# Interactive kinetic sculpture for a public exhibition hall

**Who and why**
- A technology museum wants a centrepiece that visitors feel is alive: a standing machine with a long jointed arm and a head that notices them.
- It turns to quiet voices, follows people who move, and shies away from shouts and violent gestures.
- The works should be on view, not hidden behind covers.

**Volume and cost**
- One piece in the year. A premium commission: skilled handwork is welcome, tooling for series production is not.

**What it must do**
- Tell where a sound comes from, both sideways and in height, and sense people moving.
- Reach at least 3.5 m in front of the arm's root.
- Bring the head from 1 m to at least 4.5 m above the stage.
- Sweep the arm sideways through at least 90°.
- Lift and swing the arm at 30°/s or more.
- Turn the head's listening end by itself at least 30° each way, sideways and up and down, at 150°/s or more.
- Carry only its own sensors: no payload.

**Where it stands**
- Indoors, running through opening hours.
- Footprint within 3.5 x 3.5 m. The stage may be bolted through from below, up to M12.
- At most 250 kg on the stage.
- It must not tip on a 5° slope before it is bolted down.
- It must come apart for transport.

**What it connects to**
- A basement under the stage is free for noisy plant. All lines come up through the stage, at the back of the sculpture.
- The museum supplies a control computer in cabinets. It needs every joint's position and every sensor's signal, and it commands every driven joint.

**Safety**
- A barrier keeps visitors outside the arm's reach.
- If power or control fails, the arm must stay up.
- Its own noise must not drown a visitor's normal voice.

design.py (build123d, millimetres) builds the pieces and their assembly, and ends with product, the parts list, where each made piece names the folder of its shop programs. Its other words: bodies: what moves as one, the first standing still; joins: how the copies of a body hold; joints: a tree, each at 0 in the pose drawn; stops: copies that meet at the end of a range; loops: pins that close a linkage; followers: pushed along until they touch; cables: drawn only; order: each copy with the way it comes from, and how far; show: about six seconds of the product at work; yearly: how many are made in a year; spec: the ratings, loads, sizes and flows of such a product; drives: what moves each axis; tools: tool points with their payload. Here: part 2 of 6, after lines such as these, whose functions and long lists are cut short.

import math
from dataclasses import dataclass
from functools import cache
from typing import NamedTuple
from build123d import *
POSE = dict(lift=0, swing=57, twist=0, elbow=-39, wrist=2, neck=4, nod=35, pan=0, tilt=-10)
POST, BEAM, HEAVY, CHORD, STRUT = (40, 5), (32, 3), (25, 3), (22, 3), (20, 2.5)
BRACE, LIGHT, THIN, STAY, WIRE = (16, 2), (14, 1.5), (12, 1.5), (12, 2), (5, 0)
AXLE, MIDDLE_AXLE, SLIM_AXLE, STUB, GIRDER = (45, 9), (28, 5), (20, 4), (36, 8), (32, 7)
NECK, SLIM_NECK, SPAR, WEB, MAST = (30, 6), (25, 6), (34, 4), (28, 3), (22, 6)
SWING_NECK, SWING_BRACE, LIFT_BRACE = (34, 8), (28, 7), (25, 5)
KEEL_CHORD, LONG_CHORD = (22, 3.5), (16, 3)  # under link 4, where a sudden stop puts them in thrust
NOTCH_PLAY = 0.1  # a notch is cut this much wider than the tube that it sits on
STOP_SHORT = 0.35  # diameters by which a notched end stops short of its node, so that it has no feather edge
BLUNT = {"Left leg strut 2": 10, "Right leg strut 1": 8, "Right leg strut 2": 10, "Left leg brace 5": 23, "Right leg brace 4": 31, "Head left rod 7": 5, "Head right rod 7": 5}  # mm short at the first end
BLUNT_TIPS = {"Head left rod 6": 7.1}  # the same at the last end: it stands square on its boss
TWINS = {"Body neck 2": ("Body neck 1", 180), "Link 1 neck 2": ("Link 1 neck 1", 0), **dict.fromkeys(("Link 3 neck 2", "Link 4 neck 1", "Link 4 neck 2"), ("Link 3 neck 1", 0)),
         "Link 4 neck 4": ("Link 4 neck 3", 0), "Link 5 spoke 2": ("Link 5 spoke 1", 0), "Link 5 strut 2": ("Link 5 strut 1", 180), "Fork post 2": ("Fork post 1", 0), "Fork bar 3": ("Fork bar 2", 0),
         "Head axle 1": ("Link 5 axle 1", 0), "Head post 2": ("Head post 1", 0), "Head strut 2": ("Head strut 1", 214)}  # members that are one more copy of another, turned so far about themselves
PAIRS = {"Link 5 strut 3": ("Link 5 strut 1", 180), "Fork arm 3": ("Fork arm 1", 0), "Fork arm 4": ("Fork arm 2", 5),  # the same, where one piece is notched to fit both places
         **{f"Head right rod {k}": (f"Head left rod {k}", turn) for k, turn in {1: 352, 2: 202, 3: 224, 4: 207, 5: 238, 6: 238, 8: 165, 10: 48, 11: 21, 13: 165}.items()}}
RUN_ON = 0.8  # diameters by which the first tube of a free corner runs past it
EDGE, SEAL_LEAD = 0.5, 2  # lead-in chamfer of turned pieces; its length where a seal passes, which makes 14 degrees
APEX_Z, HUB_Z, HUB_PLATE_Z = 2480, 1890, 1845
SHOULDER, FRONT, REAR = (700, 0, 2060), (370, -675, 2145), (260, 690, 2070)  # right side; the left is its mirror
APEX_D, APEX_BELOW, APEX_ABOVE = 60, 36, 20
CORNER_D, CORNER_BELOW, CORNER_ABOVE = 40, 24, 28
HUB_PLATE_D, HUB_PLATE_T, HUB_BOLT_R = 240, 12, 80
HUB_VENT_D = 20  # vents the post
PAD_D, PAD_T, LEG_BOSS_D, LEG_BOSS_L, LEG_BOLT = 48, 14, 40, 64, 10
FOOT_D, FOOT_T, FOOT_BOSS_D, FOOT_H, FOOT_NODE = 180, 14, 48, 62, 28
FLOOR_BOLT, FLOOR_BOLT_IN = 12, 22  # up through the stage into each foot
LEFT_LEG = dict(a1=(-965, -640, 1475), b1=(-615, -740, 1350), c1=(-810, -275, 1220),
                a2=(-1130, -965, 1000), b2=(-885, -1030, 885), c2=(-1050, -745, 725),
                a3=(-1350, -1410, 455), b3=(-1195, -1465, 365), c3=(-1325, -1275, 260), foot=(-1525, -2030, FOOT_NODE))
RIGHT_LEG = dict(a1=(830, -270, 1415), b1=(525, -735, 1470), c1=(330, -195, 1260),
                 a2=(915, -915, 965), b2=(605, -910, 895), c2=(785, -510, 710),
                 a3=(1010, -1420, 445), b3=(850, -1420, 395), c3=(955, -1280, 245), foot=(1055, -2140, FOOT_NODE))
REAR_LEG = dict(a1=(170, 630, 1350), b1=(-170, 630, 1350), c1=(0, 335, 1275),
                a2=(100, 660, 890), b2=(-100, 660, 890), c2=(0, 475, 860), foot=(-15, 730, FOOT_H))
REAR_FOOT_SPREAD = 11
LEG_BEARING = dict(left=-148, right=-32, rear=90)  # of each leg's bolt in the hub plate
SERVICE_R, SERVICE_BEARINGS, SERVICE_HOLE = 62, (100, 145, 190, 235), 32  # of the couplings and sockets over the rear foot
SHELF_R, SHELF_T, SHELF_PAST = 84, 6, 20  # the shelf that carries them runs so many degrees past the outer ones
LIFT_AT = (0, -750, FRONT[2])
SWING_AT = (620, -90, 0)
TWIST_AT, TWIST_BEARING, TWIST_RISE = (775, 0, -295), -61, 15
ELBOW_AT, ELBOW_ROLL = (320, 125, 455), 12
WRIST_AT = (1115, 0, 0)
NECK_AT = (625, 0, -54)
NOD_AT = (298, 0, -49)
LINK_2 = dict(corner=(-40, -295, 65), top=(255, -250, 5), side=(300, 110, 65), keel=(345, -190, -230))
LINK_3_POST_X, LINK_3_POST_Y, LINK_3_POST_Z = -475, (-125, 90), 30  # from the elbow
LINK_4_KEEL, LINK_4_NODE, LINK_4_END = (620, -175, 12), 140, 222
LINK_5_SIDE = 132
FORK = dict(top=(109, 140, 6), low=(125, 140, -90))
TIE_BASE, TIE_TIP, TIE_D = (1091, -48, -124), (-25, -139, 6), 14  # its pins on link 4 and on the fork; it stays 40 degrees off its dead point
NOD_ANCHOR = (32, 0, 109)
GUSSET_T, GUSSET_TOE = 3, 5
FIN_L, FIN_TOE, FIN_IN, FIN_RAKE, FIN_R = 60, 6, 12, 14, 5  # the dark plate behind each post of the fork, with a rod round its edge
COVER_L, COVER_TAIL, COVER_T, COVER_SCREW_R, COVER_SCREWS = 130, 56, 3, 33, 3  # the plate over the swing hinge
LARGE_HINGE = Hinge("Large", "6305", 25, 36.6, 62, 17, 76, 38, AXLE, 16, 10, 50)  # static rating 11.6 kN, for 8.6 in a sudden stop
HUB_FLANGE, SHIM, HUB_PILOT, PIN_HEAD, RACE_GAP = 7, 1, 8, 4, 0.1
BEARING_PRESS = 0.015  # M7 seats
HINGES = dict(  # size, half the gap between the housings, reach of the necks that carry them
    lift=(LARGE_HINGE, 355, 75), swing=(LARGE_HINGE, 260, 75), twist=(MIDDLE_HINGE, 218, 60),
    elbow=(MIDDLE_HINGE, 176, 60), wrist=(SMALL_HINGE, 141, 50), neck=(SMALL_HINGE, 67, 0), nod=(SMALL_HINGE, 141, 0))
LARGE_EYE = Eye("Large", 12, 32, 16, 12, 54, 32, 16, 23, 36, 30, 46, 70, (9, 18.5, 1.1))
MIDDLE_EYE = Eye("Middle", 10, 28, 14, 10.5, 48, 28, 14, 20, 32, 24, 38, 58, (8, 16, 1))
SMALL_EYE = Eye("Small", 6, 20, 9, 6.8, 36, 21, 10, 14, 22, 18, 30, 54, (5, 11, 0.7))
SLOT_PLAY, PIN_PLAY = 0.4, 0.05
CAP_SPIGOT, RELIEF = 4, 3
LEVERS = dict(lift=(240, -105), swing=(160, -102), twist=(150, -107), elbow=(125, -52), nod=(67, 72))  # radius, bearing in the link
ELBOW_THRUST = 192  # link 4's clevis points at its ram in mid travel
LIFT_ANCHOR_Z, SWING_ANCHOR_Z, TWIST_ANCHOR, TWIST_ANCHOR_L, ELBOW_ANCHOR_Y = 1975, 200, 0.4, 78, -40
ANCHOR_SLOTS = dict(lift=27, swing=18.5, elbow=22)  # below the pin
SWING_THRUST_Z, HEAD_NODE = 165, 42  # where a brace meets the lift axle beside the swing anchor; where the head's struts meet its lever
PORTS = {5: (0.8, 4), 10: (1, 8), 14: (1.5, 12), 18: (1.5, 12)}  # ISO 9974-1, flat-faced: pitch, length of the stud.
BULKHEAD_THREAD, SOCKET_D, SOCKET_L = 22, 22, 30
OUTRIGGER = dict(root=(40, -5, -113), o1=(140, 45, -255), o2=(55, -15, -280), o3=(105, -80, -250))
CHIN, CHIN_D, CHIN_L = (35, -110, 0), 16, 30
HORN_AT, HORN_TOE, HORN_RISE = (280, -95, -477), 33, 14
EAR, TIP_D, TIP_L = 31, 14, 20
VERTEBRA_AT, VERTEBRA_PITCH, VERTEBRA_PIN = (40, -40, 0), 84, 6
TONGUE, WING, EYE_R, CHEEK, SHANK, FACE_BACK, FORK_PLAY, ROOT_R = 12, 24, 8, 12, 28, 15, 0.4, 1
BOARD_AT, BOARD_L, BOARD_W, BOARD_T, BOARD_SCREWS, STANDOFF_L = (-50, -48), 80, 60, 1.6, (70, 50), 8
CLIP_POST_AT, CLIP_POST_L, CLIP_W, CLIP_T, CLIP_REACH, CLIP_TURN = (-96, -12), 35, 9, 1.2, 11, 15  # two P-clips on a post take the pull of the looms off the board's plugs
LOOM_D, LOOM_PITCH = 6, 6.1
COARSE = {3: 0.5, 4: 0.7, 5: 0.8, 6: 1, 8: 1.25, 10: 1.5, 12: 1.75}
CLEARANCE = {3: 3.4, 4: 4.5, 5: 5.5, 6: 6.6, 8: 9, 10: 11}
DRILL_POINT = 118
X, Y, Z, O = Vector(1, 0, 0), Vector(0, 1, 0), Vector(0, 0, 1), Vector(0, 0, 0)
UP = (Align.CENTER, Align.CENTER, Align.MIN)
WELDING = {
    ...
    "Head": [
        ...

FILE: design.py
        ("Head left rod 6-1", (0, -3, 1), 30, "Head left rod 4-1", "Head left rod 5-1"),
        ("Tip boss-2", (1, -1, 2), 30, "Head left rod 2-1", "Head left rod 4-1", "Head left rod 6-1"),
        ("Head post 1-1", (3, 0, -1), 210, "Head left rod 13-1", "Head left rod 3-1", "Head left rod 8-1", "Link 5 axle 1-2"),
        ("Head post 1-2", (3, 0, 1), 210, "Head left rod 13-2", "Head left rod 3-2", "Head left rod 8-2", "Link 5 axle 1-2"),
        ("Tube cap 12-2", "+Z", 180, "Head post 1-2"),
        ("Tube cap 12-1", "+Z", 180, "Head post 1-1"),
    ],
}

# The ways by which links, rams, filters and the twist ram's pipe and tee are threaded in through the lattice.
WAYS = {
    "@Left leg": [(-30, -20, 20)],
    "@Right leg": [(20, -30, 20)],
    "@Body": [(-180, 180, 270)],
    "@Main filter": [(-210, 140, 0)],
    "@Return filter": [(0, -420, -210)],
    "@Lift ram": [(0, 450, 1350)],
    "@Link 1": [(180, 180, 0)],
    "@Link 2 filter": [(-100, 100, 0)],
    "@Swing ram": [(0, -15, 50), (0, 0, 700)],
    "@Link 2": [(330, 330, 0)],
    "@First link 3 filter": [(0, -150, -100)],
    "@Second link 3 filter": [(0, -150, -100)],
    "@Link 3": [(150, 50, 0)],
    "@Wrist valve gear": [(-40, 60, 40)],
    "@Twist ram": [(0, 0, 30), (-60, 5, 10), (0, 0, 1150)],
    "Twist pipe-1": [(0, 0, 25), (300, 0, 600)],
    "Hose tee M14 for 16 and 14-1": [(0, 0, 14), (-600, 0, 0)],
    "@Link 4": [(60, 60, 0)],
    "@Elbow ram": [(0, -10, 30), (0, -20, 230), (450, 180, 420)],
    "@Right wrist ram": [(0, -70, 70)],
    "@Left wrist ram": [(0, 450, 450)],
    "@Link 5": [(50, 0, 0)],
    "@Nod ram": [(0, -30, 30)],
    "@Head": [(70, -70, 0)],
    "@Head valve gear": [(-140, -140, -210)],
    "@Spine": [(165, -110, -110)],
    "@Rear leg": [(0, 0, 100)],
    "@Fork": [(40, 40, 0)],
    "@Tie": [(0, 0, 690)],
}


def into_clip(side, tie):
    """The loop over the nod hinge, from a tie on the fork into the head's front (1) or rear (-1) clip."""
    eye = Vector(CLIP_POST_AT) + X.rotate(Axis.Z, -CLIP_TURN) * CLIP_REACH * side
    return "nod", TONGUE / 2 - CLIP_POST_L - CLIP_T + side * (CLIP_T + LOOM_D / 2), tie, (eye.X, eye.Y, -90 - CLIP_TURN)


# The way of each hose and cable. (link, x, y, z) is a point in that link's frame. (hinge, z, tie, tie) is a loop that hangs free over that hinge, in the plane
# square to its axis at z, so that the hinge bends the line and cannot wring it. Each tie is (x, y, heading) in the hinge's frame, the first on the link before
# it, the second on the link behind it; where that is missing, the loop ends in the hose's own fitting. A loop is longer than its ends ever stand apart.
ROUTES = {
    "pressure riser": [("tripod", -25, 783, 250), ("tripod", -10, 701, 560), ("tripod", 10, 625, 900), ("tripod", 15, 565, 1300), ("tripod", 29, 450, 1650), ("tripod", 102, 297, 1912), ("tripod", 243, 112, 2087), ("tripod", 452, -60, 2134), ("tripod", 593, -284, 2109)],
    "pressure to lift": [("tripod", 452, -560, 2092), ("tripod", 330, -526, 2080), ("tripod", 234, -364, 2081), ("tripod", 212, -167, 2048), ("tripod", 141, -28, 2113), ("tripod", 68, -9, 2063)],
    "pressure to swing": [("tripod", 125, -288, 2140), ("lift", -184, (-362, 152, 33), (-32, -12, -94)), ("link 1", -67, -128, 5)],
    "pressure to twist": [("link 1", 365, -180, 101), ("swing", -7, (-17, 80, -27), (337, -226, -98)), ("link 2", 271, -301, 40)],
    "pressure along link 2": [("link 2", 325, -83, -97)],
    "pressure to link 3": [("twist", 199, (-40, 12, 26), (231, 41, -51)), ("link 3", 259, -5, 171), ("link 3", 238, -31, 117)],
    "between the filters": [("link 3", -44, -33, 98), ("link 3", -78, -30, 42), ("link 3", -44, -27, -14)],
    "pressure to elbow": [("link 3", 317, 60, -47)],
    "pressure to wrist": [("link 3", 356, 172, 239), ("link 3", 298, 237, 421)],
    "pressure to nod": [("link 3", 223, 178, 540), ("link 3", 103, 56, 159), ("elbow", 237, (-160, -248, 4), (40, 16, 18)), ("link 4", 175, 66, 100), ("link 4", 320, 45, -50), ("link 4", 615, 78, -46), ("wrist", 119, (-285, -5, 0), (52, 2, -39)), ("link 5", 250, 9, 90), ("neck", 114, (-166, 9, -56))],
    "return riser": [("tripod", -62, 758, 250), ("tripod", -43, 697, 560), ("tripod", -21, 625, 900), ("tripod", -15, 564, 1300), ("tripod", -10, 440, 1650), ("tripod", -50, 290, 1925), ("tripod", -220, 119, 2086), ("tripod", -422, -15, 2117), ("tripod", -524, -150, 2080)],
    "return from lift": [("tripod", -401, -471, 2104), ("tripod", -282, -500, 2102), ("tripod", -214, -354, 2061), ("tripod", -220, -152, 2051), ("tripod", -207, 5, 1986), ("tripod", -91, 28, 1975)],
    "return from swing": [("tripod", -124, -274, 1962), ("lift", 149, (-434, -127, 78))],
    "return from twist": [("link 1", 419, -259, 63), ("swing", -203, (-33, 88, -17), (358, -168, -92)), ("link 2", 343, -224, -182), ("link 2", 228, -305, 15)],
    "return from elbow": [("link 2", 108, -86, -124), ("twist", -260, (-358, 64, -30), (6, 4, 22)), ("link 3", 160, 80, -158)],
    "return from wrist": [("link 3", 263, 125, 218), ("link 3", 419, 160, 401), ("link 3", 401, 177, 478)],
    "return from nod": [("link 3", 196, 188, 482), ("link 3", 150, 143, 335), ("elbow", 218, (-61, -71, 9), (21, 24, 56)), ("link 4", 183, 48, 95), ("link 4", 330, 28, -40), ("link 4", 489, 48, -58), ("wrist", -98, (-352, -16, -8), (52, -1, -39)), ("link 5", 266, -16, 69), ("link 5", 326, 7, 103), ("neck", 114, (-169, -5, -62))],
    "right wrist pull": [("elbow", -129, (-86, -43, -64))],
    "left wrist pull": [("elbow", 129, (-125, -69, -69))],
    "power loom": [("tripod", -78, 712, 250), ("tripod", -55, 650, 600), ("tripod", -11, 591, 900), ("tripod", -5, 529, 1300), ("tripod", 0, 400, 1650), ("tripod", 21, 251, 1900), ("tripod", -39, 130, 1947), ("tripod", -167, -129, 2070), ("lift", 234, (-366, -115, -34), (-30, 13, 70)), ("link 1", 87, 90, 249), ("swing", 137, (-324, 287, 13), (36, 6, -60)), ("link 2", 300, 94, 92), ("twist", -236, (-244, 305, -75), (-14, 38, 17)), ("link 3", 127, 35, -89), ("elbow", 164, (-228, -280, 47), (29, 23, 89)), ("link 4", 323, 59, 92), ("link 4", 519, 58, 57), ("wrist", -31, (-311, -16, 6), (23, -7, 45)), ("neck", 30, (-432, 109, 43), (24, 22, 6)), into_clip(1, (-143, 224, 20)), ("head", -86, -32, -21)],
    "signal loom": [("tripod", -53, 672, 251), ("tripod", -69, 626, 600), ("tripod", -41, 595, 900), ("tripod", -39, 540, 1300), ("tripod", -35, 419, 1649), ("tripod", -23, 127, 1925), ("tripod", -60, -18, 2010), ("tripod", -169, -261, 1989), ("lift", 179, (-432, -160, -3), (-29, 17, 72)), ("swing", 153, (-512, 287, -75), (-28, -85, -8)), ("link 2", 150, -143, 129), ("twist", 83, (-332, 189, -90), (60, 27, -12)), ("link 3", 230, 135, 193), ("elbow", -88, (-39, -7, -53), (284, -42, 26)), ("link 4", 686, -92, -76), ("wrist", -138, (23, 15, -49), (256, -11, 52)), ("neck", -27, (-253, 51, -41), (-16, 14, 28)), into_clip(-1, (-146, 248, 33)), ("head", -102, -33, -33)],
    "lift valve cable": [("tripod", 29, 16, 2018)],
    "swing valve cable": [("link 1", 112, 73, 222), ("link 1", 77, -40, 260)],
    "twist valve cable": [("link 2", 117, -103, 152), ("link 2", 150, -188, 112)],
    "elbow valve cable": [("link 3", 145, 58, -50), ("link 3", 427, 86, 65)],
    "wrist valve cable": [("link 3", 228, 27, 210), ("link 3", 211, 157, 245)],
    "nod valve cable": [("fork", 61, 38, 46)],
    "lift pot cable": [("tripod", 87, -119, 1972)],
    "swing pot cable": [("link 1", -21, 37, 175)],
    "twist pot cable": [("link 2", 10, -68, 148), ("link 2", 32, -53, 72)],
    "elbow pot cable": [("link 3", 170, 88, 111)],
    "wrist pot cable": [("link 4", 337, -72, -123)],
    "nod pot cable": [("fork", 38, 14, -16), ("fork", 89, -77, 40)],
    "pressure to head": [("fork", 274, 134, -54), ("nod", -135, (-14, -5, -49), (78, -102, -108)), ("head", -139, -57, 6)],
    "return from head": [("nod", 134, (-11, -9, -43), (63, -98, -110)), ("head", -143, -94, 42)],
    "left wrist drain": [("link 3", 201, 260, 461), ("link 3", 153, 204, 420), ("elbow", 87, (-164, -77, -58), (86, -18, 8)), ("link 4", 135, -3, 104)],
    "right wrist drain": [("link 3", 375, 298, 460), ("link 3", 419, 274, 432), ("elbow", -64, (-35, 1, -57), (103, -56, 34)), ("link 4", 146, -7, -104)],
    "pan line a": [("head", -15, 14, 20), ("head", 8, 42, -26), ("head", 52, 8, -73), ("head", 70, -29, -70)],
    "pan line b": [("head", -22, 6, 41), ("head", 13, 47, 81), ("head", 58, -4, 86), ("head", 65, -34, 71)],
    "tilt line a": [("head", -56, 0, 20), ("head", -4, -17, -33), ("pan", -33, (-68, 42, 3), (15, -15, -52)), ("vertebra", 43, -67, 62)],
    "tilt line b": [("head", -8, 14, 26), ("pan", 34, (-68, -19, -11), (29, 16, 46)), ("vertebra", 80, 44, -62)],
    "tilt valve lead": [("head", -72, -87, -30), ("head", -76, -124, -23), ("head", -76, -145, 41), ("head", -74, -112, 87)],
    "pan valve lead": [("head", -56, -87, -29), ("head", -45, -123, -23), ("head", -35, -144, 41), ("head", -28, -112, 87)],
    "pan pot lead": [("head", -35, -64, -31), ("head", 9, -35, -37), ("head", 56, -17, -25), ("head", 99, -23, -17)],
    "tilt pot lead": [("head", 12, -68, -27), ("head", 95, -66, -39), ("vertebra", 13, -19, -11)],
    "radar w lead": [("head", -61, -13, -20), ("head", -53, 13, -26), ("head", -23, 20, 68), ("head", 27, 5, 133), ("head", 79, 0, 203), ("head", 69, -15, 252), ("head", 164, -76, 371), ("head", 185, -88, 425), ("head", 210, -104, 455)],
    "radar e lead": [("head", -38, -22, -25), ("head", 10, -12, -88), ("head", 35, -17, -195), ("head", 59, -29, -275), ("head", 140, -63, -365), ("head", 185, -90, -425), ("head", 210, -105, -455)],
    "microphone 0 lead": [("head", -5, -32, -15), ("vertebra", 26, 9, 48), ("stalk", 24, -10, -37)],
    "microphone 1 lead": [("head", -8, -41, -15), ("vertebra", 14, 7, 71), ("stalk", 13, -11, -30)],
    "microphone 2 lead": [("head", -10, -53, -12), ("vertebra", 37, 6, -48), ("stalk", 5, 7, -37)],
    "microphone 3 lead": [("head", -10, -63, -12), ("head", 127, -92, -1), ("vertebra", 15, 20, -7)],
}


# ---------------------------------------------------------------- places and features

def frame(origin, z, x=None):
    return Plane(origin=Vector(origin), x_dir=x, z_dir=Vector(z)).location


def point(place, p):
    return Vector(p).transform(Matrix(place.wrapped.Transformation()))


def way(place, v):
    return point(place, v) - point(place, O)


def polar(r, angle, z=0.0):
    return Vector(r * math.cos(math.radians(angle)), r * math.sin(math.radians(angle)), z)


def mirrored(p, sign, axis=0):
    return Vector([sign * v if k == axis else v for k, v in enumerate(p)])


def square_to(v, axis):
    return (v - axis * v.dot(axis)).normalized()


def closest(a, b, c, d):
    """Where the lines a-b and c-d come nearest, as shares of their lengths, and how near."""
    u, v, s = b - a, d - c, 0.0
    both = u.dot(u) * v.dot(v) - u.dot(v) ** 2
    if both > 1e-6:
        s = (u.dot(v) * v.dot(a - c) - v.dot(v) * u.dot(a - c)) / both
    t = min(max((a + u * min(max(s, 0), 1) - c).dot(v) / v.dot(v), 0), 1)
    s = min(max((c + v * t - a).dot(u) / u.dot(u), 0), 1)
    return s, t, (a + u * s - c - v * t).length


class Bore(NamedTuple):
    """A drilled hole; it may be tapped (drawn at the thread's major diameter) or reamed. A flat one is a milled recess."""
    at: tuple
    along: tuple
    d: float
    depth: float
    tap: float = 0
    tap_depth: float = 0
    pitch: float = 0
    reamed: bool = False
    flat: bool = False


def tapped(at, along, m, deep, pitch=0, drilled=0):
    pitch = pitch or COARSE[m]
    return Bore(tuple(at), tuple(along), round(m - pitch, 1), drilled or deep + 3 * pitch, m, deep, pitch)


def oil_port(at, along, m=10, drilled=0):
    pitch, stud = PORTS[m]
    return tapped(at, along, m, stud + 1.5 * pitch, pitch, drilled or stud + 3 * pitch + 0.5)


def drill(holes):
    """The solids that are to be cut out of a part for its holes."""
    for h in holes:
        tip = 0 if h.flat else h.d / 2 / math.tan(math.radians(DRILL_POINT / 2))
        mouth = [(h.tap / 2, -1), (h.tap / 2, h.tap_depth), (h.d / 2, h.tap_depth)] if h.tap else [(h.d / 2, -1)]
        yield frame(h.at, h.along) * revolved([(0, -1), *mouth, (h.d / 2, h.depth), (0, h.depth + tip)])


def revolved(profile):
    """A solid turned about Z from its half section, given as (radius, z)."""
    with BuildPart() as part:
        with BuildSketch(Plane.XZ):
            with BuildLine():
                Polyline(profile, close=True)
            make_face()
        revolve(axis=Axis.Z)
    return part.part


class Turned(NamedTuple):
    """A turned piece along Z: (diameter, length) of each step from z = 0, outside and inside."""
    outside: list
    inside: list = ()
    threads: list = ()  # male, diameter, pitch, from, to
    holes: list = ()
    nose: float = 0  # the upper end is rounded with this radius
    sealed: tuple = ()  # the diameters that a seal is pushed onto or into

    @property
    def length(self):
        return sum(length for _, length in self.outside)


def stepped(steps, side, sealed=()):
    """The outline of a row of steps (side 1: a shaft, -1: a bore), with a chamfer on every edge that is not a groove's, and a long lead-in at both ends of a sealed step."""
    size = [side * d for d, _ in steps]
    groove = [0 < k < len(size) - 1 and size[k] < min(size[k - 1], size[k + 1]) and steps[k][1] <= 4 for k in range(len(size))]
    line, z = [], 0
    for k, (d, length) in enumerate(steps):
        for at, other, into in ((z, k - 1, 1), (z + length, k + 1, -1)):
            drop = (size[k] - size[other]) / 2 if 0 <= other < len(size) else math.inf
            c = min(EDGE, drop, length / 3) if d and drop > 0 and (d in sealed or drop == math.inf or not groove[other]) else 0
            line += [(d / 2 - side * c, at), (d / 2, at + into * (SEAL_LEAD if c and d in sealed else c))][::into]
        z += length
    return [p for p, q in zip(line, [None] + line) if q is None or math.dist(p, q) > 1e-6]


def turned(piece, cuts=()):
    outside = stepped(piece.outside, 1, piece.sealed)
    inside = stepped(piece.inside or [(0, piece.length)], -1, piece.sealed)
    holes = list(drill(piece.holes))
    with BuildPart() as part:
        with BuildSketch(Plane.XZ):
            with BuildLine():
                if piece.nose:
                    r, top = piece.outside[-1][0] / 2, piece.length
                    outside = outside[:-2] + [(r, top - piece.nose)]
                    RadiusArc(outside[-1], (r - piece.nose, top), -piece.nose)
                    if r > piece.nose:
                        Line((r - piece.nose, top), inside[-1])
                    Polyline(inside[::-1] + outside)
                else:
                    Polyline(outside + inside[::-1], close=True)
            make_face()
        revolve(axis=Axis.Z)
        for cut in [*holes, *cuts]:
            add(cut, mode=Mode.SUBTRACT)
    return part.part


def drilled(blank, holes):
    holes = list(drill(holes))
    with BuildPart() as part:
        add(blank)
        for hole in holes:
            add(hole, mode=Mode.SUBTRACT)
    return part.part


def plate(outline, thickness, holes=()):
    with BuildPart() as part:
        add(outline)
        extrude(amount=thickness, dir=Z)
    return drilled(part.part, holes)


class Bent(NamedTuple):
    """A pipe or rod that starts along Z from the origin."""
    d: float
    wall: float  # 0 is solid
    radius: float
    first: float
    bends: list  # the angle of each, toward Y, and the straight that follows it


def bent(piece):
    with BuildPart() as part:
        with BuildLine(Plane.YZ):
            run = Line((0, 0), (0, piece.first))
            for angle, straight in piece.bends:
                bend = JernArc(run @ 1, run % 1, piece.radius, -angle)
                run = Line(bend @ 1, bend @ 1 + (bend % 1) * straight)
        with BuildSketch():
            Circle(piece.d / 2)
            if piece.wall:
                Circle(piece.d / 2 - piece.wall, mode=Mode.SUBTRACT)
        sweep()
    return part.part


# ---------------------------------------------------------------- what is where

PIECES, PLACES, BODIES, JOINS = {}, {}, {"tripod": []}, []
PAINT, STEEL = "#c2c2be paint", "structural steel S355"


def made(name, material, finish, **more):
    PIECES[name] = dict(folder=name.lower().replace(" ", "_"), material=material, finish=finish, **more)
    return name


def bought(name, sold_as, **more):
    PIECES[name] = dict(bought=sold_as, **more)
    return name


def thread(male, d, pitch, start, end):
    return {"male": male, "d": d, "pitch": pitch, "from": tuple(start), "to": tuple(end)}


def planned(piece=None, holes=()):
    """The threads of a made piece."""
    cut = [thread(male, d, pitch, (0, 0, a), (0, 0, b)) for male, d, pitch, a, b in piece.threads] if piece else []
    return cut + [thread(False, h.tap, h.pitch, h.at, Vector(h.at) + Vector(h.along) * h.tap_depth) for h in [*holes, *(piece.holes if piece else ())] if h.tap]


def put(piece, body, place):
    """One more copy of a piece; gives the copy's name."""
    PLACES.setdefault(piece, []).append(place)
    copy = f"{piece}-{len(PLACES[piece])}"
    BODIES.setdefault(body, []).append(copy)
    return copy


def place_of(copy):
    piece, _, number = copy.rpartition("-")
    return PLACES[piece][int(number) - 1]


def screw(m, length, body, place):
    """Every screw and stud is set with medium thread-locking compound."""
    return put(bought(f"Screw M{m}x{length}", f"ISO4762 M{m}x{length}"), body, place)


def thin_nut(m, body, place):
    return put(bought(f"Lock nut M{m}", f"ISO4035 M{m}"), body, place)


def o_ring(d, cord, body, place):
    return put(bought(f"Seal ring {d:g}", f"ORING {d:g}x{cord:g}", material="rubber NBR"), body, place)


def step(copies, along=Z, travel=60):
    """A step of assembly: the copies come in along a direction of the first one's own frame."""
    copies = [copies] if isinstance(copies, str) else list(copies)
    if copies[0] in WAYS:
        return bring(copies[0], place_of(copies[0]))
    return {"put": copies, "from": tuple(way(place_of(copies[0]), along)), "travel": travel}


def bring(what, place):
    """A step for a piece or a group that has to find its way in through the lattice."""
    moves = [way(place, move) for move in WAYS.get(what, [Z])]
    return {"put": [what], **({"path": [tuple(move) for move in moves]} if moves[1:] else {"from": tuple(moves[0].normalized()), "travel": moves[0].length})}


# ---------------------------------------------------------------- welded lattices

@dataclass
class Bar:
    """A round member of a weldment, from a to b in its link's frame."""
    copy: str
    a: Vector
    b: Vector
    d: float
    wall: float = 0
    faces: tuple = (None, None)  # normal of the saw cut at each end; None where the end is notched
    run: int = 0  # members of one mitred chord share a number
    x: Vector = None

    @property
    def place(self):
        return frame(self.a, self.b - self.a, self.x)


BARS, SECOND_BARS, CAPS = {}, {}, {}  # piece: its weldment and its bar; those of its second place; the tube that a cap closes


class Weldment:
    """Tubes are notched to every member that is listed before them and that they meet."""

    def __init__(self, title, body, place, nodes):
        self.title, self.body, self.place = title, body, place
        self.nodes = {name: Vector(p) for name, p in nodes.items()}
        self.bars, self.copies, self.seats, self.counts = [], [], {}, {}

    def fit(self, piece, place):
        self.copies.append(put(piece, self.body, self.place * place))
        return self.copies[-1]

    def boss(self, piece, foot, axis, d, length, x=None):
        """A turned piece that tubes are notched to."""
        self.bars.append(Bar(self.fit(piece, frame(foot, axis, x)), foot, foot + axis * length, d, faces=(axis, axis), x=x))
        return self.bars[-1]

    def tubes(self, role, size, *chords, finish=PAINT):
        """Each chord is a row of nodes, mitred at the inner ones. "node+": it runs on and is capped; "node|": it is sawn square."""
        for chord in chords:
            words, run = chord.split(), len(self.bars) + 1
            spots = [self.nodes[w.rstrip("+|")] for w in words]
            ways = [(b - a).normalized() for a, b in zip(spots, spots[1:])]
            faces = [self.seats.get(words[0]), *((u + v).normalized() for u, v in zip(ways, ways[1:])), self.seats.get(words[-1])]
            for end, out in ((0, -ways[0]), (-1, ways[-1])):
                if words[end][-1] in "+|":
                    faces[end] = out
                    spots[end] += out * round(RUN_ON * size[0]) * (words[end][-1] == "+")
                if words[end][-1] == "+" and size[1]:
                    CAPS[f"Tube cap {size[0]}"] = size
                    self.fit(made(f"Tube cap {size[0]}", STEEL, PAINT), frame(spots[end] - out * CAP_SPIGOT, out))
            for k in range(len(ways)):
                self.counts[role] = self.counts.get(role, 0) + 1
                piece, bar = f"{self.title} {role} {self.counts[role]}", Bar("", spots[k], spots[k + 1], *size, (faces[k], faces[k + 1]), run)
                if piece in PAIRS:
                    SECOND_BARS[PAIRS[piece][0]] = [(self, bar)]
                if piece in TWINS | PAIRS:
                    piece, turn = (TWINS | PAIRS)[piece]
                    bar.x = way(bar.place, polar(1, turn))
                else:
                    BARS[made(piece, STEEL, finish)] = self, bar
                bar.copy = self.fit(piece, bar.place)
                self.bars.append(bar)

    def notches(self, bar):
        """For each member that the bar sits on: a point of that member's axis, its direction and the cutter's diameter."""
        found = {0: [], 1: []}
        for other in self.bars[:[b.copy for b in self.bars].index(bar.copy)]:
            s, t, gap = closest(bar.a, bar.b, other.a, other.b)
            if gap >= (bar.d + other.d) / 2 or bar.run and other.run == bar.run:
                continue
            end, u = round(s), (other.b - other.a).normalized()
            tip, away = (bar.a, bar.b)[end], ((bar.b - bar.a) * (1 - 2 * end)).normalized()
            if bar.faces[end] is not None and all((p - tip).dot(bar.faces[end]) * away.dot(bar.faces[end]) < 0.1 for p in (other.a, other.b)):
                continue  # it only butts on that one
            ends_here = min(t, 1 - t) * (other.b - other.a).length < 1
            if not (ends_here and away.dot(u) * (1 - 2 * round(t)) < -0.6):
                found[end].append((other.a + u * (tip - other.a).dot(u), u, other.d + NOTCH_PLAY))
        return found[0] + found[1]

    def between(self, a, b):
        """The bar that joins two nodes."""
        middle = (self.nodes[a] + self.nodes[b]) / 2
        return min(self.bars, key=lambda bar: closest(bar.a, bar.b, middle, middle + X)[2])

    def steps(self):
        """Laid up in a jig and welded, piece by piece."""
        order = []
        for copy, comes_from, travel, *welded_to in WELDING[self.title]:
            own = comes_from in ("+Z", "-Z")
            direction = way(place_of(copy), Z if comes_from == "+Z" else -Z) if own else way(self.place, comes_from)
            order.append({"put": [copy], "from": tuple(direction), "travel": travel})
            JOINS.extend([copy, other, "weld"] for other in welded_to)  # TIG fillets
        return {"group": self.title, "steps": order}


def notches_of(piece):
    """The notches of a piece in its own frame."""
    places = [(weldment, bar, bar.place.inverse()) for weldment, bar in (BARS[piece], *SECOND_BARS.get(piece, ()))]
    return [(point(back, p), way(back, u), d) for weldment, bar, back in places for p, u, d in weldment.notches(bar)]


def saw_cuts(piece):
    """The normal of the saw cut at each end in the piece's own frame; None where the end is notched."""
    bar = BARS[piece][1]
    normals = [n if n is None else way(bar.place.inverse(), n) for n in bar.faces]
    first, last = (n if n is None or n.Z > 0 else -n for n in normals)
    return None if piece in BLUNT else first, last


def stop_short(piece):
    """How far from its node each end is sawn."""
    first, last = (STOP_SHORT * BARS[piece][1].d * (n is None) for n in saw_cuts(piece))
    return BLUNT.get(piece, first), BLUNT_TIPS.get(piece, last)


def notch_cutters(piece, d):
    for p, u, across in notches_of(piece):
        reach = (d + across) / max(math.hypot(u.X, u.Y), 0.05) + across
        with BuildPart() as cutter:
            with Locations(frame(p, u)):
                Cylinder(across / 2, 2 * reach)
        yield cutter.part


def strut(piece):
    """A length of tube or rod, mitred or notched at each end."""
    bar = BARS[piece][1]
    length, (first, last), cutters = (bar.b - bar.a).length, saw_cuts(piece), list(notch_cutters(piece, bar.d))
    below, above = (-short if short else bar.d for short in stop_short(piece))
    with BuildPart() as part:
        with BuildSketch(Plane.XY.offset(-below)):
            Circle(bar.d / 2)
            if bar.wall:
                Circle(bar.d / 2 - bar.wall, mode=Mode.SUBTRACT)
        extrude(amount=below + length + above)
        if first is not None:
            split(bisect_by=Plane(O, z_dir=first), keep=Keep.TOP)
        if last is not None:
            split(bisect_by=Plane(Z * length, z_dir=last), keep=Keep.BOTTOM)
        for cutter in cutters:
            add(cutter, mode=Mode.SUBTRACT)
    return max(part.solids(), key=lambda solid: solid.volume)


GUSSETS = {}


def gusset(weldment, piece, corner, first, second, start, end):
    """A web in the angle of two tubes, from start to end along them."""
    at = weldment.nodes[corner]
    u, v = ((weldment.nodes[n] - at).normalized() for n in (first, second))
    normal = u.cross(v).normalized()
    GUSSETS[piece] = (u.get_angle(v), weldment.between(corner, first).d / 2, weldment.between(corner, second).d / 2, start, end)
    weldment.fit(made(piece, STEEL, PAINT), frame(at - normal * GUSSET_T / 2, normal, u))


def gusset_outline(piece):
    angle, r1, r2, start, end = GUSSETS[piece]
    a, b = (Vector(x, r1) for x in (start, end))
    d, c = (polar(x, angle) + polar(r2, angle - 90) for x in (start, end))
    toes = b + Y * GUSSET_TOE, c + polar(GUSSET_TOE, angle - 90)
    with BuildSketch() as outline:
        with BuildLine():
            Polyline(toes[1], c, d, a, b, toes[0])
            SagittaArc(*toes, (c - b).length / 8)
        make_face()
    return outline.sketch


def tube_cap(size):
    d, wall = size
    return Turned([(d - 2 * wall - 0.2, CAP_SPIGOT), (d, 4)], nose=3)


# ---------------------------------------------------------------- tripod

def corner_boss():
    return Turned([(CORNER_D, CORNER_BELOW + CORNER_ABOVE)], [(CLEARANCE[LEG_BOLT], CORNER_BELOW + CORNER_ABOVE)])


def apex_boss():
    return Turned([(APEX_D, APEX_BELOW + APEX_ABOVE)], nose=16)


def leg_pad():
    return Turned([(PAD_D, PAD_T)], holes=[tapped((0, 0, PAD_T), -Z, LEG_BOLT, PAD_T + 3.5)])


def leg_boss():
    return Turned([(LEG_BOSS_D, LEG_BOSS_L)], holes=[tapped((0, 0, LEG_BOSS_L), -Z, LEG_BOLT, 24)])


def foot(holes=()):
    return Turned([(FOOT_D, FOOT_T), (FOOT_BOSS_D, FOOT_H - FOOT_T)], holes=[tapped(O, Z, FLOOR_BOLT, FLOOR_BOLT_IN), *holes])


def rear_foot():
    """The hoses and plugs from the basement come up through it, and screw onto the lower ends of the couplings and sockets in the shelf."""
    return foot([Bore(tuple(polar(SERVICE_R, bearing, FOOT_T)), (0, 0, -1), SERVICE_HOLE, FOOT_T + 1) for bearing in SERVICE_BEARINGS])


SERVICES = dict(zip(("pressure inlet", "return outlet", "power socket", "signal socket"), SERVICE_BEARINGS))


def service_shelf_outline():
    first, last = SERVICE_BEARINGS[0] - SHELF_PAST, SERVICE_BEARINGS[-1] + SHELF_PAST
    with BuildSketch() as outline:
        with BuildLine():
            arcs = [CenterArc(O, r, first, last - first) for r in (SHELF_R, (FOOT_BOSS_D + NOTCH_PLAY) / 2)]
            for end in (0, 1):
                Line(*(arc @ end for arc in arcs))
        make_face()
        fillet([v for v in outline.vertices() if math.hypot(v.X, v.Y) > SERVICE_R], 10)
        with Locations([polar(SERVICE_R, bearing) for bearing in SERVICE_BEARINGS]):
            Circle(BULKHEAD_THREAD / 2 + 0.3, mode=Mode.SUBTRACT)
    return outline.sketch


def hub_plate_outline():
    with BuildSketch() as outline:
        Circle(HUB_PLATE_D / 2)
        Circle(HUB_VENT_D / 2, mode=Mode.SUBTRACT)
    return outline.sketch


HUB_PLATE_HOLES = [Bore(tuple(polar(HUB_BOLT_R, bearing, HUB_PLATE_T)), (0, 0, -1), CLEARANCE[LEG_BOLT], HUB_PLATE_T + 1) for bearing in LEG_BEARING.values()]
CORNERS = {f"{side}_{name}": mirrored(p, sign) for side, sign in (("right", 1), ("left", -1)) for name, p in (("front", FRONT), ("shoulder", SHOULDER), ("rear", REAR))}
made("Corner boss", STEEL, PAINT), made("Apex boss", STEEL, PAINT), made("Hub plate", STEEL, "dark grey paint")
made("Foot", STEEL, PAINT, threads=planned(foot())), made("Rear foot", STEEL, PAINT, threads=planned(rear_foot()))
made("Leg pad", STEEL, PAINT, threads=planned(leg_pad())), made("Leg boss", STEEL, PAINT, threads=planned(leg_boss()))


def leg(side, nodes, first, second):
    """A leg with its foot, its boss under the hub plate and its pads under two corners of the body."""
    w = Weldment(f"{side.capitalize()} leg", "tripod", Location(), nodes)
    under_hub = polar(HUB_BOLT_R, LEG_BEARING[side], HUB_PLATE_Z)
    w.boss("Rear foot" if side == "rear" else "Foot", w.nodes["foot"] - Z * w.nodes["foot"].Z, Z, FOOT_BOSS_D, FOOT_H)
    w.boss("Leg boss", under_hub - Z * LEG_BOSS_L, Z, LEG_BOSS_D, LEG_BOSS_L)
    w.nodes["hub"] = under_hub - Z * 10
    w.bolts = [screw(LEG_BOLT, 30, "tripod", Location(under_hub + Z * HUB_PLATE_T))]
    for name, corner in (("pad_a", first), ("pad_b", second)):
        w.nodes[name], w.seats[name] = CORNERS[corner] - Z * (CORNER_BELOW + PAD_T), Z
        w.fit("Leg pad", Location(w.nodes[name]))
        w.bolts.append(screw(LEG_BOLT, 65, "tripod", Location(CORNERS[corner] + Z * CORNER_ABOVE)))
    return w


left_leg = leg("left", LEFT_LEG, "left_shoulder", "left_front")
right_leg = leg("right", RIGHT_LEG, "right_shoulder", "right_front")
for w, upper in ((left_leg, ("b1 a2", "c1 a2", "c1 b2")), (right_leg, ("b1 a2", "a1 c2", "c1 b2"))):
    w.tubes("chord", CHORD, "pad_a a1 a2 a3 foot", "pad_b b1 b2 b3 foot", "hub c1 c2 c3 foot")
    w.tubes("strut", STRUT, "pad_a c1", "pad_b a1", "hub b1")
    w.tubes("rung", BRACE, "a1 b1", "b1 c1", "c1 a1", "a2 b2", "b2 c2", "c2 a2")
    w.tubes("rung", LIGHT, "a3 b3", "b3 c3", "c3 a3")
    w.tubes("brace", BRACE, *upper)
    w.tubes("brace", THIN, "a2 b3", "c2 a3", "c2 b3")

rear_leg = leg("rear", REAR_LEG, "right_rear", "left_rear")
for name, bearing in (("foot_a", 30), ("foot_b", 150), ("foot_c", 270)):
    rear_leg.nodes[name], rear_leg.seats[name] = rear_leg.nodes["foot"] + polar(REAR_FOOT_SPREAD, bearing), Z
rear_leg.tubes("chord", STRUT, "hub c1 c2 foot_c", "pad_a a1 a2 foot_a", "pad_b b1 b2 foot_b")
rear_leg.tubes("strut", BRACE, "hub a1", "hub b1", "pad_a b1")
rear_leg.tubes("rung", LIGHT, "a1 b1", "b1 c1", "c1 a1", "a2 b2", "b2 c2", "c2 a2")
rear_leg.tubes("brace", THIN, "a1 c2", "b1 c2", "b1 a2")
SHELF = Location(rear_leg.nodes["foot"] - Z * SHELF_T)
rear_leg.fit(made("Service shelf", STEEL, PAINT), SHELF)


# ---------------------------------------------------------------- hinges

SEAT, LINK = {}, {}  # each hinge's frame on its carrier; the frame of the link that it turns


def hang(joint, carrier, origin, z, x):
    SEAT[joint] = frame(origin, z, x)
    LINK[joint] = carrier * SEAT[joint] * Rot(0, 0, POSE[joint])


hang("lift", Location(), LIFT_AT, -X, -Y)
hang("swing", LINK["lift"], SWING_AT, Y, X)
hang("twist", LINK["swing"], TWIST_AT, polar(1, TWIST_BEARING, math.tan(math.radians(TWIST_RISE))), polar(1, TWIST_BEARING + 90))
hang("elbow", LINK["twist"], ELBOW_AT, polar(-1, ELBOW_ROLL), Z)
hang("wrist", LINK["elbow"], WRIST_AT, Y, X)
hang("neck", LINK["wrist"], NECK_AT, Z, X)
hang("nod", LINK["neck"], NOD_AT, -Y, X)
VERTEBRA = frame(VERTEBRA_AT, Y, X)
hang("pan", LINK["nod"], Vector(VERTEBRA_AT) + X * VERTEBRA_PITCH, Y, X)
hang("tilt", LINK["pan"], X * VERTEBRA_PITCH, -Y, X)
VERTEBRAE = dict(pan=LINK["nod"] * VERTEBRA, tilt=LINK["pan"] * Rot(90, 0, 0))


def housing(h):
    """Turned with stock in the seat; the two seats of a hinge are bored in line once their link is welded."""
    return Turned([(h.housing_d, h.housing_l)], [(h.outside - BEARING_PRESS, h.width), (h.outside - 5, h.housing_l - h.width)])


def cover_screws():
    return [polar(COVER_SCREW_R, 360 * k / COVER_SCREWS) for k in range(COVER_SCREWS)]


def top_housing():
    """The upper one of the swing hinge, which the cover is screwed to."""
    return housing(LARGE_HINGE)._replace(holes=[tapped(p + Z * LARGE_HINGE.housing_l, -Z, 4, 8.5) for p in cover_screws()])


def swing_cover_outline():
    """It runs back over the neck, and the post's end stands through it."""
    with BuildSketch() as outline:
        with BuildLine():
            nose = CenterArc(O, LARGE_HINGE.housing_d / 2, -90, 180)
            Polyline(nose @ 1, (-COVER_L, COVER_TAIL / 2), (-COVER_L, -COVER_TAIL / 2), nose @ 0)
        make_face()
        fillet(outline.vertices().group_by(Axis.X)[0], 6)
        with Locations((-HINGES["swing"][2], 0)):
            Circle(SPAR[0] / 2 + 2, mode=Mode.SUBTRACT)
        with Locations(cover_screws()):
            Circle(CLEARANCE[4] / 2, mode=Mode.SUBTRACT)
    return outline.sketch


def hub(h):
    """Plugs the end of an axle tube. The two pilots of an axle are bored in line once their link is welded."""
    d, wall = h.axle
    plug, pilot = h.screw_l - h.width - PIN_HEAD - HUB_FLANGE + 2, HUB_PILOT - SHIM
    return Turned([(d - 2 * wall - 0.2, plug), (d, HUB_FLANGE)], [(h.screw, plug + HUB_FLANGE - pilot), (h.pilot, pilot)],
                  [(False, h.screw, COARSE[h.screw], plug + HUB_FLANGE - pilot, 0)])


def shim_outline(h):
    """Between hub and inner ring. Sheet from 0.5 to 1.5 takes up what the two weldments differ by."""
    with BuildSketch() as outline:
        Circle(round(h.race) / 2 - 1)
        Circle(h.pilot / 2 + 0.2, mode=Mode.SUBTRACT)
    return outline.sketch


def hinge_pin(h):
    length = HUB_PILOT - 1 + h.width + PIN_HEAD
    return Turned([(h.pilot - 0.02, HUB_PILOT - 0.6), (h.bore, h.width - 0.4), (round(h.race) - 2, PIN_HEAD)], [(CLEARANCE[h.screw], length)])


def ring(inside, outside, width, edge=0.3):
    with BuildPart() as part:
        with BuildSketch():
            Circle(outside / 2)
            Circle(inside / 2, mode=Mode.SUBTRACT)
        extrude(amount=width)
        if edge:
            chamfer(part.edges().filter_by(GeomType.CIRCLE), edge)
    return part.part


def inner_ring(h):
    return ring(h.bore, h.race, h.width)

def outer_ring(h):
    """With the balls and both seals."""
    return ring(h.race + RACE_GAP, h.outside, h.width)


BEARING_STEPS, PIN_STEPS = {}, {}


def hinge(joint, inner, inner_seat, outer, outer_seat, behind):
    """The axle on one weldment and the two housings on the other, which carries them on necks from a cross tube.
    Gives the inner one the nodes <joint>_w and <joint>_e on its axle, and the outer one the same on its cross tube."""
    h, half, reach = HINGES[joint]
    BEARING_STEPS[joint], PIN_STEPS[joint] = [], []
    sold_as = dict(sold_as=f"sealed ball bearing {h.bearing}-2RS", material="bearing steel 100Cr6", finish="steel") if h is LARGE_HINGE else dict(sold_as=f"BEARING {h.bearing}")
    for end, sign in (("w", 1), ("e", -1)):
        name, axis = f"{joint}_{end}", Z * sign
        inner.nodes[name] = point(inner_seat, axis * (half - h.node))
        inner.nodes[name + "_end"] = point(inner_seat, axis * (half - SHIM - HUB_FLANGE))
        inner.fit(made(f"{h.name} hub", STEEL, PAINT, threads=planned(hub(h))), inner_seat * frame(axis * (half - SHIM - hub(h).length), axis))
        outer.nodes[name + "_housing"] = point(outer_seat, axis * (half + h.housing_l / 2))
        outer.nodes[name] = point(outer_seat, axis * (half + h.housing_l / 2) + X * reach * behind)
        piece = made("Top housing", STEEL, PAINT, threads=planned(top_housing())) if name == "swing_w" else made(f"{h.name} housing", STEEL, PAINT)
        seat = outer.boss(piece, point(outer_seat, axis * half), way(outer_seat, axis), h.housing_d, h.housing_l, way(outer_seat, X))
        at = inner.place * inner_seat * frame(axis * half, axis)
        rings = [put(bought(f"Bearing {h.bearing} {part} ring", **sold_as), body, at) for part, body in (("outer", outer.body), ("inner", inner.body))]
        JOINS.append([rings[0], seat.copy, "press"])
        washer = put(made(f"{h.name} shim", STEEL, "steel"), inner.body, at * Pos(Z=-SHIM))
        pin = put(made(f"{h.name} hinge pin", "alloy steel 42CrMo4", "blackened steel"), inner.body, at * Pos(Z=1 - HUB_PILOT))
        bolt = screw(h.screw, h.screw_l, inner.body, at * Pos(Z=h.width + PIN_HEAD))
        BEARING_STEPS[joint].append(step(rings, -Z, 30))
        PIN_STEPS[joint] += [step(washer, Y, 50), step(pin), step(bolt, travel=80)]
    inner.tubes("axle", h.axle, f"{joint}_e_end| {joint}_w_end|")


# ---------------------------------------------------------------- clevises

ANCHORS = {}


def clevis_blank(eye, shank):
    return Turned([(eye.clevis_d, shank + eye.head / 2 - 2)], nose=eye.pin / 2)


def clevis(eye, shank, notches=()):
    """A slotted round bar; the pin lies along X, at the height shank."""
    blank = turned(clevis_blank(eye, shank), notches)
    with BuildPart() as part:
        add(blank)
        with Locations((0, 0, shank - eye.slot)):
            Box(eye.width + SLOT_PLAY, 2 * eye.clevis_d, eye.slot + eye.head, align=UP, mode=Mode.SUBTRACT)
        with Locations((0, 0, shank)):
            Cylinder(eye.pin / 2, 2 * eye.clevis_d, rotation=(0, 90, 0), mode=Mode.SUBTRACT)
    return part.part


def lever(weldment, name, eye, pin, out, across):
    """A clevis at a node of the lattice, pointing out. Gives the nodes <name> on its shank, <name>_foot and <name>_pin."""
    out = out.normalized()
    weldment.nodes.update({name: pin - out * eye.node, name + "_foot": pin - out * eye.shank, name + "_pin": pin})
    weldment.boss(made(f"{eye.name} clevis", STEEL, PAINT), pin - out * eye.shank, out, eye.clevis_d, eye.shank, across)


def anchor(weldment, name, eye, on, out, across, tube, shank=0):
    """A clevis that is notched to sit on the side of a tube: as short as it can be, or with its pin at shank from the tube's axis."""
    out, shank = square_to(out, across), shank or round(tube[0] / 2 + eye.slot + 6)
    weldment.nodes[name + "_pin"] = on + out * shank
    piece = made(" ".join(name.split("_")[-2:]).capitalize(), STEEL, PAINT)
    short = 6 if eye.clevis_d == tube[0] else 2  # of the tube's axis; on a tube of its own size it would end in feather edges
    BARS[piece] = weldment, weldment.boss(piece, on + out * short, out, eye.clevis_d, shank - short, across)
    BARS[piece][1].faces, ANCHORS[piece] = (None, out), (eye, shank - short)


def anchor_clevis(piece):
    eye, shank = ANCHORS[piece]
    return clevis(eye, shank, list(notch_cutters(piece, eye.clevis_d)))


def clevis_pin(eye):
    groove, _, thick = eye.clip
    return Turned([(eye.pin - PIN_PLAY, 3), (groove, thick + 0.05), (eye.pin - PIN_PLAY, eye.clevis_d + 0.3), (eye.pin + 5, 3)])


def e_clip(eye):
    groove, outside, thick = eye.clip
    with BuildPart() as part:
        with BuildSketch():
            Circle(outside / 2)
            Circle(groove / 2, mode=Mode.SUBTRACT)
            Rectangle(outside, 0.85 * groove, align=(Align.MIN, Align.CENTER), mode=Mode.SUBTRACT)
        extrude(amount=thick)
    return part.part


# ---------------------------------------------------------------- body and links

body = Weldment("Body", "tripod", Location(), dict(CORNERS, apex=Z * APEX_Z, hub=Z * HUB_Z, post_top=Z * (APEX_Z - APEX_BELOW), post_foot=Z * (HUB_PLATE_Z + HUB_PLATE_T)))
link_1 = Weldment("Link 1", "link 1", LINK["lift"], {})
link_2 = Weldment("Link 2", "link 2", LINK["swing"], LINK_2)
link_3 = Weldment("Link 3", "link 3", LINK["twist"], {name: point(SEAT["elbow"], (LINK_3_POST_X, y, LINK_3_POST_Z)) for name, y in zip(("heel", "crest"), LINK_3_POST_Y)})
link_4 = Weldment("Link 4", "link 4", LINK["elbow"], dict(keel=LINK_4_KEEL))
link_5 = Weldment("Link 5", "link 5", LINK["wrist"], dict(middle=O))
fork = Weldment("Fork", "fork", LINK["neck"], {f"{n}_{side}": mirrored(p, sign, 1) for n, p in FORK.items() for side, sign in (("e", 1), ("w", -1))})
head = Weldment("Head", "head", LINK["nod"], dict(chin=CHIN, **{f"{n}_{side}": mirrored(p, sign, 2) for n, p in OUTRIGGER.items() for side, sign in (("e", 1), ("w", -1))}))
hinge("lift", link_1, Location(), body, SEAT["lift"], -1)
hinge("swing", link_2, Location(), link_1, SEAT["swing"], -1)
hinge("twist", link_2, SEAT["twist"], link_3, Location(), 1)
hinge("elbow", link_3, SEAT["elbow"], link_4, Location(), 1)
hinge("wrist", link_5, Location(), link_4, SEAT["wrist"], -1)
hinge("neck", fork, Location(), link_5, SEAT["neck"], 0)
hinge("nod", head, Location(), fork, SEAT["nod"], 0)

for corner in CORNERS.values():
    body.boss("Corner boss", corner - Z * CORNER_BELOW, Z, CORNER_D, CORNER_BELOW + CORNER_ABOVE)
body.boss("Apex boss", body.nodes["post_top"], Z, APEX_D, APEX_BELOW + APEX_ABOVE)
body.fit("Hub plate", Pos(Z=HUB_PLATE_Z))
body.tubes("post", POST, "post_foot| post_top|")
body.tubes("beam", BEAM, "left_front right_front")
body.tubes("neck", NECK, "left_front lift_w_housing", "right_front lift_e_housing")
body.tubes("rim", HEAVY, "left_rear right_rear", *(f"{side}_shoulder {side}_{end}" for side in ("left", "right") for end in ("front", "rear")))
body.tubes("rafter", HEAVY, *(f"{corner} apex" for corner in CORNERS))
body.tubes("spoke", CHORD, *(f"{corner} hub" for corner in CORNERS))
anchor(body, "lift_anchor", LARGE_EYE._replace(slot=ANCHOR_SLOTS["lift"]), Z * LIFT_ANCHOR_Z, -Y, X, POST)

lever(link_1, "lever", LARGE_EYE, polar(*LEVERS["lift"]), polar(*LEVERS["lift"]) - link_1.nodes["swing_e"], Z)  # in line with its brace, and with the ram in mid travel
link_1.tubes("post", SPAR, "swing_e+ swing_w+")
link_1.tubes("neck", SWING_NECK, "swing_w swing_w_housing", "swing_e swing_e_housing")
link_1.tubes("strut", WEB, "lift_w swing_w", "lift_e swing_w", "lift_w swing_e", "lift_e swing_e")
link_1.tubes("brace", NECK, "lever_foot| swing_e")
link_1.nodes["thrust"] = Z * SWING_THRUST_Z
link_1.tubes("brace", LIFT_BRACE, "lever lift_w", "lever lift_e", "thrust swing_w")  # the last takes the swing ram's thrust off the axle
anchor(link_1, "swing_anchor", LARGE_EYE._replace(slot=ANCHOR_SLOTS["swing"]), Z * SWING_ANCHOR_Z, X, Y, AXLE)
for corner in ("lift_w", "lift_e"):
    gusset(link_1, "Link 1 gusset", corner, "swing_w", "swing_e", 45, 135)
at = place_of("Top housing-1") * Pos(Z=LARGE_HINGE.housing_l)
PIN_STEPS["swing"] += [step(put(made("Swing cover", STEEL, PAINT), "link 1", at), travel=30), step([screw(4, 10, "link 1", at * Pos(p + Z * COVER_T)) for p in cover_screws()], travel=15)]

radius, bearing = LEVERS["swing"]
link_2.nodes["lever_root"] = Z * -SWING_AT[1]
lever(link_2, "lever", LARGE_EYE, polar(radius, bearing, -SWING_AT[1]), polar(1, bearing), Z)
link_2.tubes("stub", STUB, "lever_root lever_foot|")
link_2.tubes("chord", STUB, "swing_w corner+")
link_2.tubes("chord", HEAVY, "swing_w side twist_e", "swing_e keel twist_w")
link_2.tubes("chord", CHORD, "corner top twist_w")
link_2.tubes("strut", CHORD, "corner swing_e", "side swing_e")
link_2.tubes("strut", STRUT, "top swing_w", "side twist_w", "swing_e twist_e", "top keel")
link_2.tubes("brace", BRACE, "top swing_e", "top side", "keel side")
link_2.tubes("brace", SWING_BRACE, "lever side")
link_2.tubes("brace", STRUT, "lever swing_e", "lever swing_w")
TWIST_AXIS = way(SEAT["twist"], Z)
on = link_2.nodes["corner"] + (link_2.nodes["swing_w"] - link_2.nodes["corner"]) * TWIST_ANCHOR
anchor(link_2, "twist_anchor", MIDDLE_EYE, on, point(SEAT["twist"], polar(*LEVERS["twist"])) - on, TWIST_AXIS, STUB, TWIST_ANCHOR_L)
gusset(link_2, "Link 2 corner gusset", "corner", "top", "swing_e", 30, 120)
gusset(link_2, "Link 2 side gusset", "side", "twist_e", "swing_e", 30, 110)

plane = point(SEAT["twist"].inverse(), on).Z  # in which the twist ram lies
link_3.nodes["lever_root"] = Vector(HINGES["twist"][2], 0, plane)
lever(link_3, "lever", MIDDLE_EYE, polar(*LEVERS["twist"], plane), polar(*LEVERS["twist"], plane) - link_3.nodes["lever_root"], Z)
link_3.tubes("beam", GIRDER, "twist_e+ twist_w+")
link_3.tubes("post", GIRDER, "heel+ crest+")
link_3.tubes("neck", SLIM_NECK, "twist_w twist_w_housing", "twist_e twist_e_housing")
link_3.tubes("stub", GIRDER, "lever_root lever_foot|")
link_3.tubes("strut", STRUT, "twist_e heel", "twist_w heel", "twist_w elbow_w", "heel elbow_w", "heel elbow_e")
link_3.tubes("brace", BRACE, "twist_e crest", "twist_w crest", "crest elbow_w", "crest elbow_e", "lever heel", "lever_root crest")
anchor(link_3, "elbow_anchor", MIDDLE_EYE._replace(slot=ANCHOR_SLOTS["elbow"]), point(SEAT["elbow"], (LINK_3_POST_X, ELBOW_ANCHOR_Y, LINK_3_POST_Z)), way(SEAT["elbow"], X), way(SEAT["elbow"], Z), GIRDER)

reach = HINGES["elbow"][2]
link_4.nodes.update(root_w=Vector(reach, 0, LINK_4_NODE), root_e=Vector(reach, 0, -LINK_4_NODE),
                    beam_w=Vector(reach, 0, LINK_4_END - 16), beam_e=Vector(reach, 0, 16 - LINK_4_END))
lever(link_4, "lever", MIDDLE_EYE, polar(*LEVERS["elbow"], LINK_3_POST_Z), polar(1, ELBOW_THRUST), Z)
link_4.seats["lever_foot"] = polar(1, ELBOW_THRUST)
link_4.tubes("beam", GIRDER, "beam_e+ beam_w+")
link_4.tubes("post", STRUT, "wrist_e+ wrist_w+")
link_4.tubes("neck", SLIM_NECK, "elbow_w elbow_w_housing", "elbow_e elbow_e_housing")
link_4.tubes("neck", LONG_CHORD, "wrist_w wrist_w_housing", "wrist_e wrist_e_housing")
link_4.tubes("chord", KEEL_CHORD, "lever_foot keel wrist_e")
link_4.tubes("chord", BRACE, "root_w wrist_w", "root_e wrist_w")
link_4.tubes("chord", LONG_CHORD, "root_w wrist_e", "root_e wrist_e")
link_4.tubes("brace", LIGHT, "keel wrist_w")
link_4.tubes("strut", HEAVY, "lever root_w", "lever root_e")
for side in "we":
    anchor(link_4, f"{'left' if side == 'w' else 'right'}_wrist_anchor", SMALL_EYE, link_4.nodes[f"beam_{side}"], X, Y, GIRDER)

lever(link_4, "tie", SMALL_EYE, Vector(TIE_BASE), Vector(3, 0, 1), Y)
link_4.nodes["post_middle"] = Vector(link_4.nodes["wrist_e"].X, -25, 0)
link_4.tubes("bracket", THIN, "tie wrist_e", "tie post_middle", "tie keel")

for side, sign in (("e", 1), ("w", -1)):
    lever(link_5, f"lever_{side}", SMALL_EYE, Y * sign * (LINK_5_SIDE + SMALL_EYE.node), Y * sign, Z)
link_5.tubes("spoke", SLIM_AXLE, "middle lever_e_foot|", "middle lever_w_foot|")
link_5.tubes("strut", BRACE, "lever_w wrist_w", "lever_w wrist_e", "lever_e wrist_w")
link_5.tubes("chord", LIGHT, *(f"{root} neck_{end}_housing" for end in "we" for root in (f"wrist_{end}", "lever_w", "lever_e")))

lever(fork, "anchor", SMALL_EYE, Vector(NOD_ANCHOR), Z, Y)
lever(fork, "tie", SMALL_EYE, Vector(TIE_TIP), Vector(TIE_TIP) - fork.nodes["top_w"], Z)
fork.nodes.update({f"mast_{end}": fork.nodes[f"neck_{end}"] + X * NOD_ANCHOR[0] for end in "we"})
fork.tubes("mast", MAST, "mast_e+ anchor_foot|")
fork.tubes("post", BRACE, "low_e+ top_e+", "low_w+ top_w+")
fork.tubes("stub", BRACE, "top_w tie_foot|")
fork.tubes("arm", LIGHT, *(f"{n}_{side} nod_{side}_housing" for side in "we" for n in ("top", "low")))
fork.tubes("bar", THIN, "top_w top_e")
fork.tubes("bar", LONG_CHORD, "neck_w mast_w", "neck_e mast_e")
fork.tubes("stay", STAY, *(f"{a} {b}_{side}" for side in "we" for a, b in (("mast_e", "top"), ("mast_e", "low"), ("anchor", "top"))))
fork.tubes("prop", THIN, "tie neck_w")


def fin_corners():
    """X along the post from its lower node, Y backward. The free edge runs from the first corner over the second to the third."""
    high, r = math.dist(*FORK.values()) - FIN_IN, BRACE[0] / 2
    return Vector(high, r), Vector(high - FIN_RAKE, r + FIN_L), Vector(FIN_IN, r + FIN_TOE), Vector(FIN_IN, r)


def fork_fin_outline():
    with BuildSketch() as outline:
        Polygon(*fin_corners(), align=None)
        fillet(outline.vertices().sort_by(Axis.Y)[-1], FIN_R)
    return outline.sketch


def fin_rim():
    root, tip, toe, _ = fin_corners()
    angle = (tip - root).get_angle(toe - tip)
    setback = FIN_R * math.tan(math.radians(angle / 2))
    return Bent(*WIRE, FIN_R + WIRE[0] / 2, (tip - root).length - setback, [(angle, (toe - tip).length - setback)])


for side in "we":
    at = frame(fork.nodes[f"low_{side}"] + Y * GUSSET_T / 2, -Y, fork.nodes[f"top_{side}"] - fork.nodes[f"low_{side}"])
    root, tip, *_ = fin_corners()
    fork.fit(made("Fork fin", STEEL, "black paint"), at)
    fork.fit(made("Fin rim", STEEL, PAINT), at * frame(root + Z * GUSSET_T / 2, tip - root, -Z) * Pos(Y=-WIRE[0] / 2))


# ---------------------------------------------------------------- head frame

HORNS = {side: frame(mirrored(HORN_AT, sign, 2), Vector(math.cos(math.radians(HORN_TOE)), math.tan(math.radians(HORN_RISE)), sign * math.sin(math.radians(HORN_TOE))),
                     Vector(-math.sin(math.radians(HORN_TOE)), 0, sign * math.cos(math.radians(HORN_TOE)))) for side, sign in (("e", 1), ("w", -1))}  # Z along the beam, X inward


def chin_boss():
    return Turned([(CHIN_D, CHIN_L)])


def tip_boss():
    return Turned([(TIP_D, TIP_L)], [(CLEARANCE[4], TIP_L)])


def board_screws():
    return [Vector(sx * BOARD_SCREWS[0] / 2, sy * BOARD_SCREWS[1] / 2) for sx in (-1, 1) for sy in (-1, 1)]
